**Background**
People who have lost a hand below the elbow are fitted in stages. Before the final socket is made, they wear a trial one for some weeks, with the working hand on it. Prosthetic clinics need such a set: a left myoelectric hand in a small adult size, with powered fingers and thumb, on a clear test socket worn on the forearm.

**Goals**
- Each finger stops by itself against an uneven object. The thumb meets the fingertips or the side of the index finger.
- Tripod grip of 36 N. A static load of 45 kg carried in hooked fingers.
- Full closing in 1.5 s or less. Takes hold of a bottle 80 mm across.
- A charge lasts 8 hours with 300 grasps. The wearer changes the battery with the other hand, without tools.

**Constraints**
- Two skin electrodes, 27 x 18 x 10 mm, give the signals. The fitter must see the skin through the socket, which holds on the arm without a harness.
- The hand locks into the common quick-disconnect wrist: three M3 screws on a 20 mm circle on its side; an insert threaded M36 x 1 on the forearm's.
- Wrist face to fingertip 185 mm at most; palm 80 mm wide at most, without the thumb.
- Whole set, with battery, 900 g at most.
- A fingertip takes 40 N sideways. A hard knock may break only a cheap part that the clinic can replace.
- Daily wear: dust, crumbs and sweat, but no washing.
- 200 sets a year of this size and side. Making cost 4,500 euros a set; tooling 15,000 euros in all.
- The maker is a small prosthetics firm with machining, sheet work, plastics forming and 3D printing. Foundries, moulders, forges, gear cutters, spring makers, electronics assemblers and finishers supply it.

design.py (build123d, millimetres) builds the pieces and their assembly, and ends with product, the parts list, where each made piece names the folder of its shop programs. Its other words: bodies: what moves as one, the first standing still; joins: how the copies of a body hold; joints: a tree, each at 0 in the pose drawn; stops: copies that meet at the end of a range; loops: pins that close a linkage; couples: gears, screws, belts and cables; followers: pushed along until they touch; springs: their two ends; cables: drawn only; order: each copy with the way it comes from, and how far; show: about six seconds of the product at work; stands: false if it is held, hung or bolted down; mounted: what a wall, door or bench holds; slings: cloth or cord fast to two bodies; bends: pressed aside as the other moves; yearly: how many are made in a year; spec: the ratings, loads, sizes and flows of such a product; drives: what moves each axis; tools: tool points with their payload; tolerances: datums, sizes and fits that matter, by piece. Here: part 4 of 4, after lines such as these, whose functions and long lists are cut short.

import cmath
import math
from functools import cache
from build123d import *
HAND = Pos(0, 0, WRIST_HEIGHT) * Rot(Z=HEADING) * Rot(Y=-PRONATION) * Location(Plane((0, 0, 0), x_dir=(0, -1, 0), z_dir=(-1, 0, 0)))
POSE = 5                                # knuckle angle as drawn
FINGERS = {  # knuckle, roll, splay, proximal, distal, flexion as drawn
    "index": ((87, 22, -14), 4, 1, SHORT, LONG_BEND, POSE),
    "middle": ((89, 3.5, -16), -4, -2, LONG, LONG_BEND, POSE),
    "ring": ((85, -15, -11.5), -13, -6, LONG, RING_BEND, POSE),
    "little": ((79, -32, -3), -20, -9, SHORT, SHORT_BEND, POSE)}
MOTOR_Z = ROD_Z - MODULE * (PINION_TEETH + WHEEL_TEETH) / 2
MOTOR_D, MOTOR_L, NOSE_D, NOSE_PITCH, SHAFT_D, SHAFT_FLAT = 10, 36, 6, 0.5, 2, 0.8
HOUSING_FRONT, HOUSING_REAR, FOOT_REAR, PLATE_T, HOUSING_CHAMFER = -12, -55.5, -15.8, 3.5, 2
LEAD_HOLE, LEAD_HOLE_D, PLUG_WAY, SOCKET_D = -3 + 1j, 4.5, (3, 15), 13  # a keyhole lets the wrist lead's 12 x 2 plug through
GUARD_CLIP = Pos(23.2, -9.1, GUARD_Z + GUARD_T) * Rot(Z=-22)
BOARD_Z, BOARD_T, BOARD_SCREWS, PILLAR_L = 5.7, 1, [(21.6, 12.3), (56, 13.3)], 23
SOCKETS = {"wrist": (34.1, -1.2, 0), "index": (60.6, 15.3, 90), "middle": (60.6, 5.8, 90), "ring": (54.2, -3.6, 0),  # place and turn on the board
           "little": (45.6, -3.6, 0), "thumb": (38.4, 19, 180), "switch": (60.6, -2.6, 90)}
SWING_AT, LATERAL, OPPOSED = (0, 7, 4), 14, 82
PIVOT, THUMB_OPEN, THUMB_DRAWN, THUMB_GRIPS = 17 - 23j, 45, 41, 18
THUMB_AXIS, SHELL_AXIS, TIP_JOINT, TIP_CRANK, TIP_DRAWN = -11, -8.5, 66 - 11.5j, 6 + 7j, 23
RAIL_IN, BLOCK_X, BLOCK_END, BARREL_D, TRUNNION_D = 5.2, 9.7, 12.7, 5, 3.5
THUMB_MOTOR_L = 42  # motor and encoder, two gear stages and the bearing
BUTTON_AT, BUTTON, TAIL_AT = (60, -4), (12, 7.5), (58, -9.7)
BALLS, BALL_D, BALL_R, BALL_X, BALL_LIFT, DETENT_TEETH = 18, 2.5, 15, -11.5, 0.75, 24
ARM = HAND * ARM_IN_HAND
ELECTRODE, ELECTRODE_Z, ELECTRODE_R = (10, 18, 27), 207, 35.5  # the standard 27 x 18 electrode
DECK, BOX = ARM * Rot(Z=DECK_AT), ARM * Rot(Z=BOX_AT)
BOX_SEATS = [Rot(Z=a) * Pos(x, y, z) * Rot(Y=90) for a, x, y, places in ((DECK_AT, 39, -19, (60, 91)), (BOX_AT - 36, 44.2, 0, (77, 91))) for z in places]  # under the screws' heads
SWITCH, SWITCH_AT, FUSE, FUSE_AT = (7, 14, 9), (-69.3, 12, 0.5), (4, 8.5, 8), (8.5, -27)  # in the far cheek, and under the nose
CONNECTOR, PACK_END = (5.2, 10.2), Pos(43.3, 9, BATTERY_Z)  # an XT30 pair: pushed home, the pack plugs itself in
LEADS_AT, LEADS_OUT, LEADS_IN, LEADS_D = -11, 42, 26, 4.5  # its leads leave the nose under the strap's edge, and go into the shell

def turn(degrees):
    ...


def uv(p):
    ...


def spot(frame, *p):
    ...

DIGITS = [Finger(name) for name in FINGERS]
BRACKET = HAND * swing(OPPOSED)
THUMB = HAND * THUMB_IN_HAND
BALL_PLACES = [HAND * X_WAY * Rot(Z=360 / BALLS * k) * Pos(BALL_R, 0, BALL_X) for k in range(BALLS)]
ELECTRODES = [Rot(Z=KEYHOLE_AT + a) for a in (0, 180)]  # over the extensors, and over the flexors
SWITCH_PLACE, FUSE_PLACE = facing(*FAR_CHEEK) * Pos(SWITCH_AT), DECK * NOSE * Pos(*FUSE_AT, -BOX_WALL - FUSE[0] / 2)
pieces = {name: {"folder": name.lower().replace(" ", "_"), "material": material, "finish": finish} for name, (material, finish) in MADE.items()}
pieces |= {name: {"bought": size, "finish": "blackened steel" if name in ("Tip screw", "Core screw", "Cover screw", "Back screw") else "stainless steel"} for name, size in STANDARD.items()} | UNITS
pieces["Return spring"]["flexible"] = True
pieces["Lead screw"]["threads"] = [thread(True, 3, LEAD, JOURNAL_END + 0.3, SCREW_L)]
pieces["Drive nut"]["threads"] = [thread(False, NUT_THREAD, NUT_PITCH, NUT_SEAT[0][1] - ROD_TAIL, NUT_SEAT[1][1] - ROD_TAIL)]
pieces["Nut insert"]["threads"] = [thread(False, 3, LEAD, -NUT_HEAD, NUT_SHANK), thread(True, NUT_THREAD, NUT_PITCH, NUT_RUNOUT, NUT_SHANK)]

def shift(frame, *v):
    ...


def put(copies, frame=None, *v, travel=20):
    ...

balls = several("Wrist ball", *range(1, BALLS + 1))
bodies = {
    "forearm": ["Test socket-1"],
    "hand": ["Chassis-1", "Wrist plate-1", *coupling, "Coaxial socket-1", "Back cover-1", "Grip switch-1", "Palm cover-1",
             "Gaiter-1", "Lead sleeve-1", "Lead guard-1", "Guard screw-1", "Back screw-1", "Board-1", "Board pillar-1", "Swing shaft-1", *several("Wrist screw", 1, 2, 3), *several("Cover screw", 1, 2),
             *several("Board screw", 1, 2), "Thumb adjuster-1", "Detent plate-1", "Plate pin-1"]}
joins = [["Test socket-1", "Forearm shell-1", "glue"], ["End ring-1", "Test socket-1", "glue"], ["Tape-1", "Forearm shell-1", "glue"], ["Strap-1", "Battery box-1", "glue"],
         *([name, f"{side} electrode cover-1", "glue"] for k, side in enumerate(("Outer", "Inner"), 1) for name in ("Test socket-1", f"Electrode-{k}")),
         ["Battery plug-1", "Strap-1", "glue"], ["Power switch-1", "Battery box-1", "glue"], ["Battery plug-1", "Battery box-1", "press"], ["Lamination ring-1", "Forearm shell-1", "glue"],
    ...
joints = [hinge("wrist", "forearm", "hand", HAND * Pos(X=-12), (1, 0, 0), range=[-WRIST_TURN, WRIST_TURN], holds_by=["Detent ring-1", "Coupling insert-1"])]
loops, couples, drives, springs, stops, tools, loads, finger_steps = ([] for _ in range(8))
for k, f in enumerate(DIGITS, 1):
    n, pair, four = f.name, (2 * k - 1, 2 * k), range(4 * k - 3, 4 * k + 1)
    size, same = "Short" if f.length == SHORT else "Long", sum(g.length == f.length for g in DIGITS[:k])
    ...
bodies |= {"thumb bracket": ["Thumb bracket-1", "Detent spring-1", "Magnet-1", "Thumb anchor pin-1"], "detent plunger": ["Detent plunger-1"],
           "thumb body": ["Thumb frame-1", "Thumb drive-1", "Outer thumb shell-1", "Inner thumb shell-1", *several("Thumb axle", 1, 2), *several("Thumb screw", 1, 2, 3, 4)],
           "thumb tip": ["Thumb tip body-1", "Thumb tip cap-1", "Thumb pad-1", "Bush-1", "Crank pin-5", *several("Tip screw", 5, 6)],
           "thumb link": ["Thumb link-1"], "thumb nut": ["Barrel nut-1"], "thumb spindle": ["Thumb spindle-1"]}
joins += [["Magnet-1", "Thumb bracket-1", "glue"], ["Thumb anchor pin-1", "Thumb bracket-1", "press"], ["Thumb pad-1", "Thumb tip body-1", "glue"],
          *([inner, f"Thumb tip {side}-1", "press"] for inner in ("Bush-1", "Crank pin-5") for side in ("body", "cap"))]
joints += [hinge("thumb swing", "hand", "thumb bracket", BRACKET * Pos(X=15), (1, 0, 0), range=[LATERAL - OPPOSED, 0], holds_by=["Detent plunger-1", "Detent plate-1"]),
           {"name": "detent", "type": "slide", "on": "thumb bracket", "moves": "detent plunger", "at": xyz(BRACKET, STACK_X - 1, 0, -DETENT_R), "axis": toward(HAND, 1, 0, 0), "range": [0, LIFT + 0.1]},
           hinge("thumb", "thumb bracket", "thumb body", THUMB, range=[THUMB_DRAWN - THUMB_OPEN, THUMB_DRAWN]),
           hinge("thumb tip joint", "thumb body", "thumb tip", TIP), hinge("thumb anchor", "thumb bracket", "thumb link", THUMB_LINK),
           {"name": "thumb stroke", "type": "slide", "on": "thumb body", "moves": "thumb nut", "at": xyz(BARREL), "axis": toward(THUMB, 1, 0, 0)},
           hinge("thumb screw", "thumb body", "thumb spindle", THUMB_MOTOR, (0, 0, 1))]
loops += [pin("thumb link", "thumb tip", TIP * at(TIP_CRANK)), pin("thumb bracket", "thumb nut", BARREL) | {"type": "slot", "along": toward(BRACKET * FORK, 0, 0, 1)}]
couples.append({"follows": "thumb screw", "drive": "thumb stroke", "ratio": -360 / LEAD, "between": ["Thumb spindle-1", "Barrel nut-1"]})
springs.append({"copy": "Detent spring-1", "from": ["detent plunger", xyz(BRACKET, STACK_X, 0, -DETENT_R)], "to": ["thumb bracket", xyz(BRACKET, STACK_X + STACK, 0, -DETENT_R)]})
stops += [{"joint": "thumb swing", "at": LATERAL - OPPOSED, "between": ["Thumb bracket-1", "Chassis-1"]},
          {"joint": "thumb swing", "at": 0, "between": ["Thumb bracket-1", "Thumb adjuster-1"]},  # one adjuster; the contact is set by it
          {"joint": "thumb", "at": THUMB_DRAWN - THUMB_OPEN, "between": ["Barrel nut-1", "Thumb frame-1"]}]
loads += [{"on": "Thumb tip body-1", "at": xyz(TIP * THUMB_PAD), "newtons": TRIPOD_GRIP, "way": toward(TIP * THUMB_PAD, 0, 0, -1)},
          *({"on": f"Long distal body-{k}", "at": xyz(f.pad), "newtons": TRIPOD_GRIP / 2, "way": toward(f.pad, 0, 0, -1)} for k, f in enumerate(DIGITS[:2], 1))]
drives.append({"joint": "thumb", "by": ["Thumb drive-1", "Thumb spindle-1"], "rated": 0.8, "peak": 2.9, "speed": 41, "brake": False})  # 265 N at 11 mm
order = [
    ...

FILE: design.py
    {"group": "forearm", "steps": [
        put("Test socket-1"), put("End ring-1", ARM, 0, 0, -1),
        put("Forearm shell-1", ARM, 0, 0, -1, travel=90), put("Lamination ring-1", HAND, 1, 0, 0), {"put": ["Tape-1"], "in_place": "wound"},
        put("@box", BOX, 1, 0, 0), *(put(f"Box screw-{k}", ARM * place, 0, 0, 1, travel=25) for k, place in enumerate(BOX_SEATS, 1)),
        {"put": ["@pack"], "path": [shift(BOX, 0, 0, 82), shift(BOX, 2, 0, 11), shift(BOX, 30, 0, 0)]}, put("Battery plug-1", ARM, 0, 0, 1, travel=10), put("Strap-1", DECK, 1, 0, 0, travel=30),
        *(put(name, ARM * place, 1, 0, 0) for k, (side, place) in enumerate(zip(("Outer", "Inner"), ELECTRODES), 1) for name in (f"Electrode-{k}", f"{side} electrode cover-1")),
        # The wrist's wearing parts go in, and come out, at its open end
        put("Coupling insert-1", HAND, 1, 0, 0, travel=25), put("Coaxial plug-1", HAND, 1, 0, 0, travel=25), put("Plug clip-1", HAND, 1, 0, 0)]},
    put("@forearm", HAND, -1, 0, 0, travel=30) | {"aside": {ball: shift(place, -BALL_LIFT, 0, 0) for ball, place in zip(balls, BALL_PLACES)}}]  # unlocked, the balls sink into their cage


def run(body, frame, *points):
    return [(body, spot(frame, *p)) for p in points]


def lead(d, finish, *runs):
    """A cable through places, heading at each from the one before to the one after."""
    on, places = zip(*(p for r in runs for p in r))
    legs = [(b - a).normalized() for a, b in zip(places, places[1:])]
    headings = [(a + b).normalized() for a, b in zip(legs[:1] + legs, legs + legs[-1:])]
    return {"d": d, "finish": f"{finish} plastic", "through": [[body, [round(v, 2) for v in p], [round(v, 3) for v in h]] for body, p, h in zip(on, places, headings)]}


def into_socket(name, across_by=0, mouth=1.5):
    x, y, turned_by = SOCKETS[name]
    return run("hand", HAND * Pos(x, y, BOARD_Z + BOARD_T + 0.7) * Rot(Z=turned_by), (across_by, -mouth - 1, 0), (across_by, -mouth, 0))


def into_plug(frame, y, z):
    """Half a turn of slack, from the height z, lets the plug be drawn out of the wrist."""
    coil = [(*uv((r + y) * turn(a)), z + (30.5 - z) * a / 200) for r, a in ((16, 28), (15.5, 70), (14.5, 112))]
    return run("forearm", frame, (21.5, y, z), *coil) + run("forearm", frame * Rot(Z=150), (10.5, y, 30.5), (6, y, 27.5), (5, y, 23))


def into_switch(y):
    return run("forearm", ARM * SWITCH_PLACE, (SWITCH[0] / 2 + 2.5, y + 0.5, -5), (SWITCH[0] / 2, y, -5))


def from_motor(f, side, *more):
    tail = HOUSING_REAR + MOTOR_L
    return run("hand", f.base, (tail, 0, MOTOR_Z), (tail + 1.8, side * 1.3, MOTOR_Z), (tail + 2.4, side * 4.2, MOTOR_Z + 0.7), (tail + 1.2, side * 6.8, MOTOR_Z + 3.8), *more)


# Rails: 7.4 V from the 1300 mAh battery, 5.6 A for under a second, through its connector, a 6.3 A time-lag fuse, the power switch (which stops all drives), two bands
#   of the coaxial wrist connector and the red and black wires to the board; 3.3 V, 60 mA, from the board's regulator.
# Motors: each on a bridge of four 12 A MOSFETs (index Q1 to Q4, then middle, ring, little and thumb, to Q20; gate drives Q21 to Q25), held to 1.1 A by the controller, which reads its shunt.
#   One six-core flat lead each carries both motor poles, and supply and both channels of its encoder. No brakes: the lead screws lock themselves.
# Inputs: two electrodes, each on a three-core ribbon (supply, signal, return) to the wrist connector and on by the grey wires
#   to the controller's analogue inputs; the grip switch by its flat tail; the thumb's magnet over sensor U3 on the board; the battery's voltage.
#   A beeper confirms the grip and warns of a low battery; the fitter sets the hand up by radio U4.
CORES, POLES = (-1.3, 0, 1.3), (("red", 1), ("black", -1))
cables = [
    *(lead(1.2, "grey", run("forearm", ARM * place, (41.2, y, ELECTRODE_Z - ELECTRODE[2] / 2), (41.1, y, 174), (40.6, y, 160), (r / 2 + 20, y, 140), (r, y, 119), (r, y, 97),
                            (34.6, y, 72), (29.6, y, 52), (26, y, 38.5)), into_plug(ARM * place, y, 33.5)) for place, r in zip(ELECTRODES, (40.3, 37.8)) for y in CORES),
    lead(1.1, "red", run("forearm", BOX * PACK_END, (0, 2.5, -13)), run("forearm", DECK, (31.7, -30.8, 48.9)), run("forearm", FUSE_PLACE, (-2.5, 0, 0))),
    lead(1.1, "red", run("forearm", FUSE_PLACE, (2.5, 0, 0), (3.2, -2.6, -0.5)), run("forearm", DECK, (27, -32, 44.8), (22, -33, 46)), into_switch(2)),
    lead(1.1, "black", run("forearm", BOX * PACK_END, (0, -2.5, -13), (-0.8, -3.4, -15.6), (-2, -6, -16.6)), into_switch(5)),
    *(lead(1.1, colour, into_switch(1.5 * y - 3.5)[::-1], run("forearm", DECK * Pos(Z=0.8 * y), (14 + y, -31.6, 45.4), (20, -26.6, 44), (25.6 + 0.5 * y, -21.4, 44)),
           run("forearm", ARM * Rot(Z=LEADS_AT), (33.3, -1.6, 43.8 + 0.7 * y), (32.4, 2.3 + 0.6 * y, LEADS_OUT + 0.4 * y), (31.1, 3.2 + 0.7 * y, 37.5), (30.1, 1.6 + 0.8 * y, 32.5), (29, y + 0.2, 28.2), (27, y, LEADS_IN + 0.2), (24.5, y, LEADS_IN)),
           into_plug(ARM * Rot(Z=LEADS_AT), y, LEADS_IN)) for colour, y in POLES),
    *(lead(1.1, colour, run("hand", HAND * Pos(0, *uv(LEAD_HOLE + p)), (-1, 0, 0), (6, 0, 0), (10.5, 0, 0.1), (14.3, -1.5, 3)),
           run("hand", HAND * GUARD_CLIP * Pos(0, -0.6 * pin_at, 0.65), (-5.5, 0.3, -0.6), (-2.4, 0, 0), (0, 0, 0), (1.8, 0, 0)),
           run("hand", HAND * Pos(Y=-0.6 * pin_at), (27.7 - 0.1 * pin_at, -11.1, 8.8), (33.3 + pin_at, -10.2, 8.1)), into_socket("wrist", pin_at, 4.5))
      for colour, p, pin_at in (("grey", 0.8 + 0.7j, -3), ("grey", 0.8 - 0.7j, -1), ("red", -0.8 + 0.7j, 1), ("black", -0.8 - 0.7j, 3))),
    lead(0.8, "black", from_motor(DIGITS[0], -1), run("hand", HAND, (68.6, 15.2, -1), (67.6, 15.5, 3.8), (65.4, 15.3, 6.2)), into_socket("index")),
    lead(0.8, "black", from_motor(DIGITS[1], 1), run("hand", HAND, (70, 11.6, -3), (67.5, 9.4, 2), (65.3, 5.8, 5.3)), into_socket("middle")),
    lead(0.8, "black", from_motor(DIGITS[2], -1, (-21.5, -7.4, 13.5), (-27.5, -5.4, 18.2), (-31.5, -1.5, 19.4)), into_socket("ring")),
    lead(0.8, "black", from_motor(DIGITS[3], 1, (-22, 6.4, 13), (-30, 6, 17.5), (-36, 8, 18.2)), into_socket("little")),
    lead(0.8, "black", run("thumb body", THUMB * Pos(BLOCK_END + THUMB_MOTOR_L, 0, THUMB_AXIS), (0, 0, 0), (2.4, 0.5, 1), (3.4, 1.6, 3.2), (2.4, 2.7, 5.4), (0, 3.1, 6.2)),
         run("thumb body", THUMB, (50, 3.1, -4.8), (26, 3.1, -4.8), (19, 3.8, -3), (13, 5, 1.5)),
         run("thumb bracket", BRACKET, (28, 5.5, -24), (30, 3, -19)), run("hand", HAND, (35, 13, 17), (38, 19.5, 13), (38.4, 23, 11.6), (38.4, 24, 9.2)), into_socket("thumb")),
    *(lead(0.4, "grey", run("hand", HAND * Pos(X=s), (*TAIL_AT, -23.4), (57, -9.9, -21), (53, -10.5, -20), (49.5, -10.5, -19.6), (47.8, -10.5, -17.8), (49.5, -10.3, -16),  # a loop, to lift the cover
                            (54, -9.5, -15.6), (57.5, -8, -14.5), (61, -5.2, -13), (66, -4, -8), (67, s - 3, 0), (65.5, s - 2.6, 5.6)), into_socket("switch", s)) for s in (0.4, -0.4))]


def grip(index, middle, ring, little, thumb):
    """Knuckle angles from straight, with the drive links taut, and the thumb's from fully open."""
    knuckles = {f.name: a - f.flexion for f, a in zip(DIGITS, (index, middle, ring, little))}
    return knuckles | {f"{name} fold": 0 for name in FINGERS} | {"thumb": thumb + THUMB_DRAWN - THUMB_OPEN}


product = {
    "name": "Five-motor myoelectric hand on a forearm test socket",
    "yearly": 200,  # of this size and side
    "pieces": pieces, "bodies": bodies, "joins": joins, "joints": joints, "loops": loops, "couples": couples, "drives": drives, "springs": springs,
    "stops": stops,
    "followers": [{"joint": "detent", "between": ["Detent plunger-1", "Detent plate-1"], "toward": -1}],
    "slings": [["Gaiter-1", "hand", "thumb body"]],  # a soft boot whose folds open as the thumb is swung aside: it pulls back with 0.02 N m
    "bends": [["Gaiter-1", "Thumb bracket-1"]],
    "cables": cables, "order": order,
    "tools": tools,
    "tolerances": {"together": [["Thumb tip body", "Thumb tip cap"]]},  # screwed together, the halves are reamed through for bush and crank pin
    "show": [{"move": grip(-4, -4, -4, -4, 1), "seconds": 0.4},                       # open
             {"move": grip(35.5, 39.3, 70, 70, 30), "seconds": 1},                     # tripod grip
             {"move": {"wrist": -70}, "seconds": 0.7},                                 # the wearer turns the palm up
             {"move": grip(0, 0, 0, 0, 6), "seconds": 0.8},
             {"move": {"thumb swing": LATERAL - OPPOSED}, "seconds": 0.5},             # and sets the thumb aside
             {"move": grip(52, 70, 70, 70, 40.4), "seconds": 0.9},                     # key grip
             {"move": grip(0, 70, 70, 70, 6) | {"wrist": 50}, "seconds": 0.9},         # pointing
             {"move": {"thumb swing": 0, "wrist": 0}, "seconds": 0.6},
             {"move": grip(70, 70, 70, 70, 28), "seconds": 0.8},                       # power grip
             {"move": grip(POSE, POSE, POSE, POSE, THUMB_OPEN - THUMB_DRAWN), "seconds": 0.8}],
    "stands": False, "mounted": ["Test socket-1"],  # the wearer's arm holds it
    "spec": {"grams": 790, "volts": 7.4, "loads": loads}}  # grams: about 470 for the hand as drawn, and an estimate for the forearm
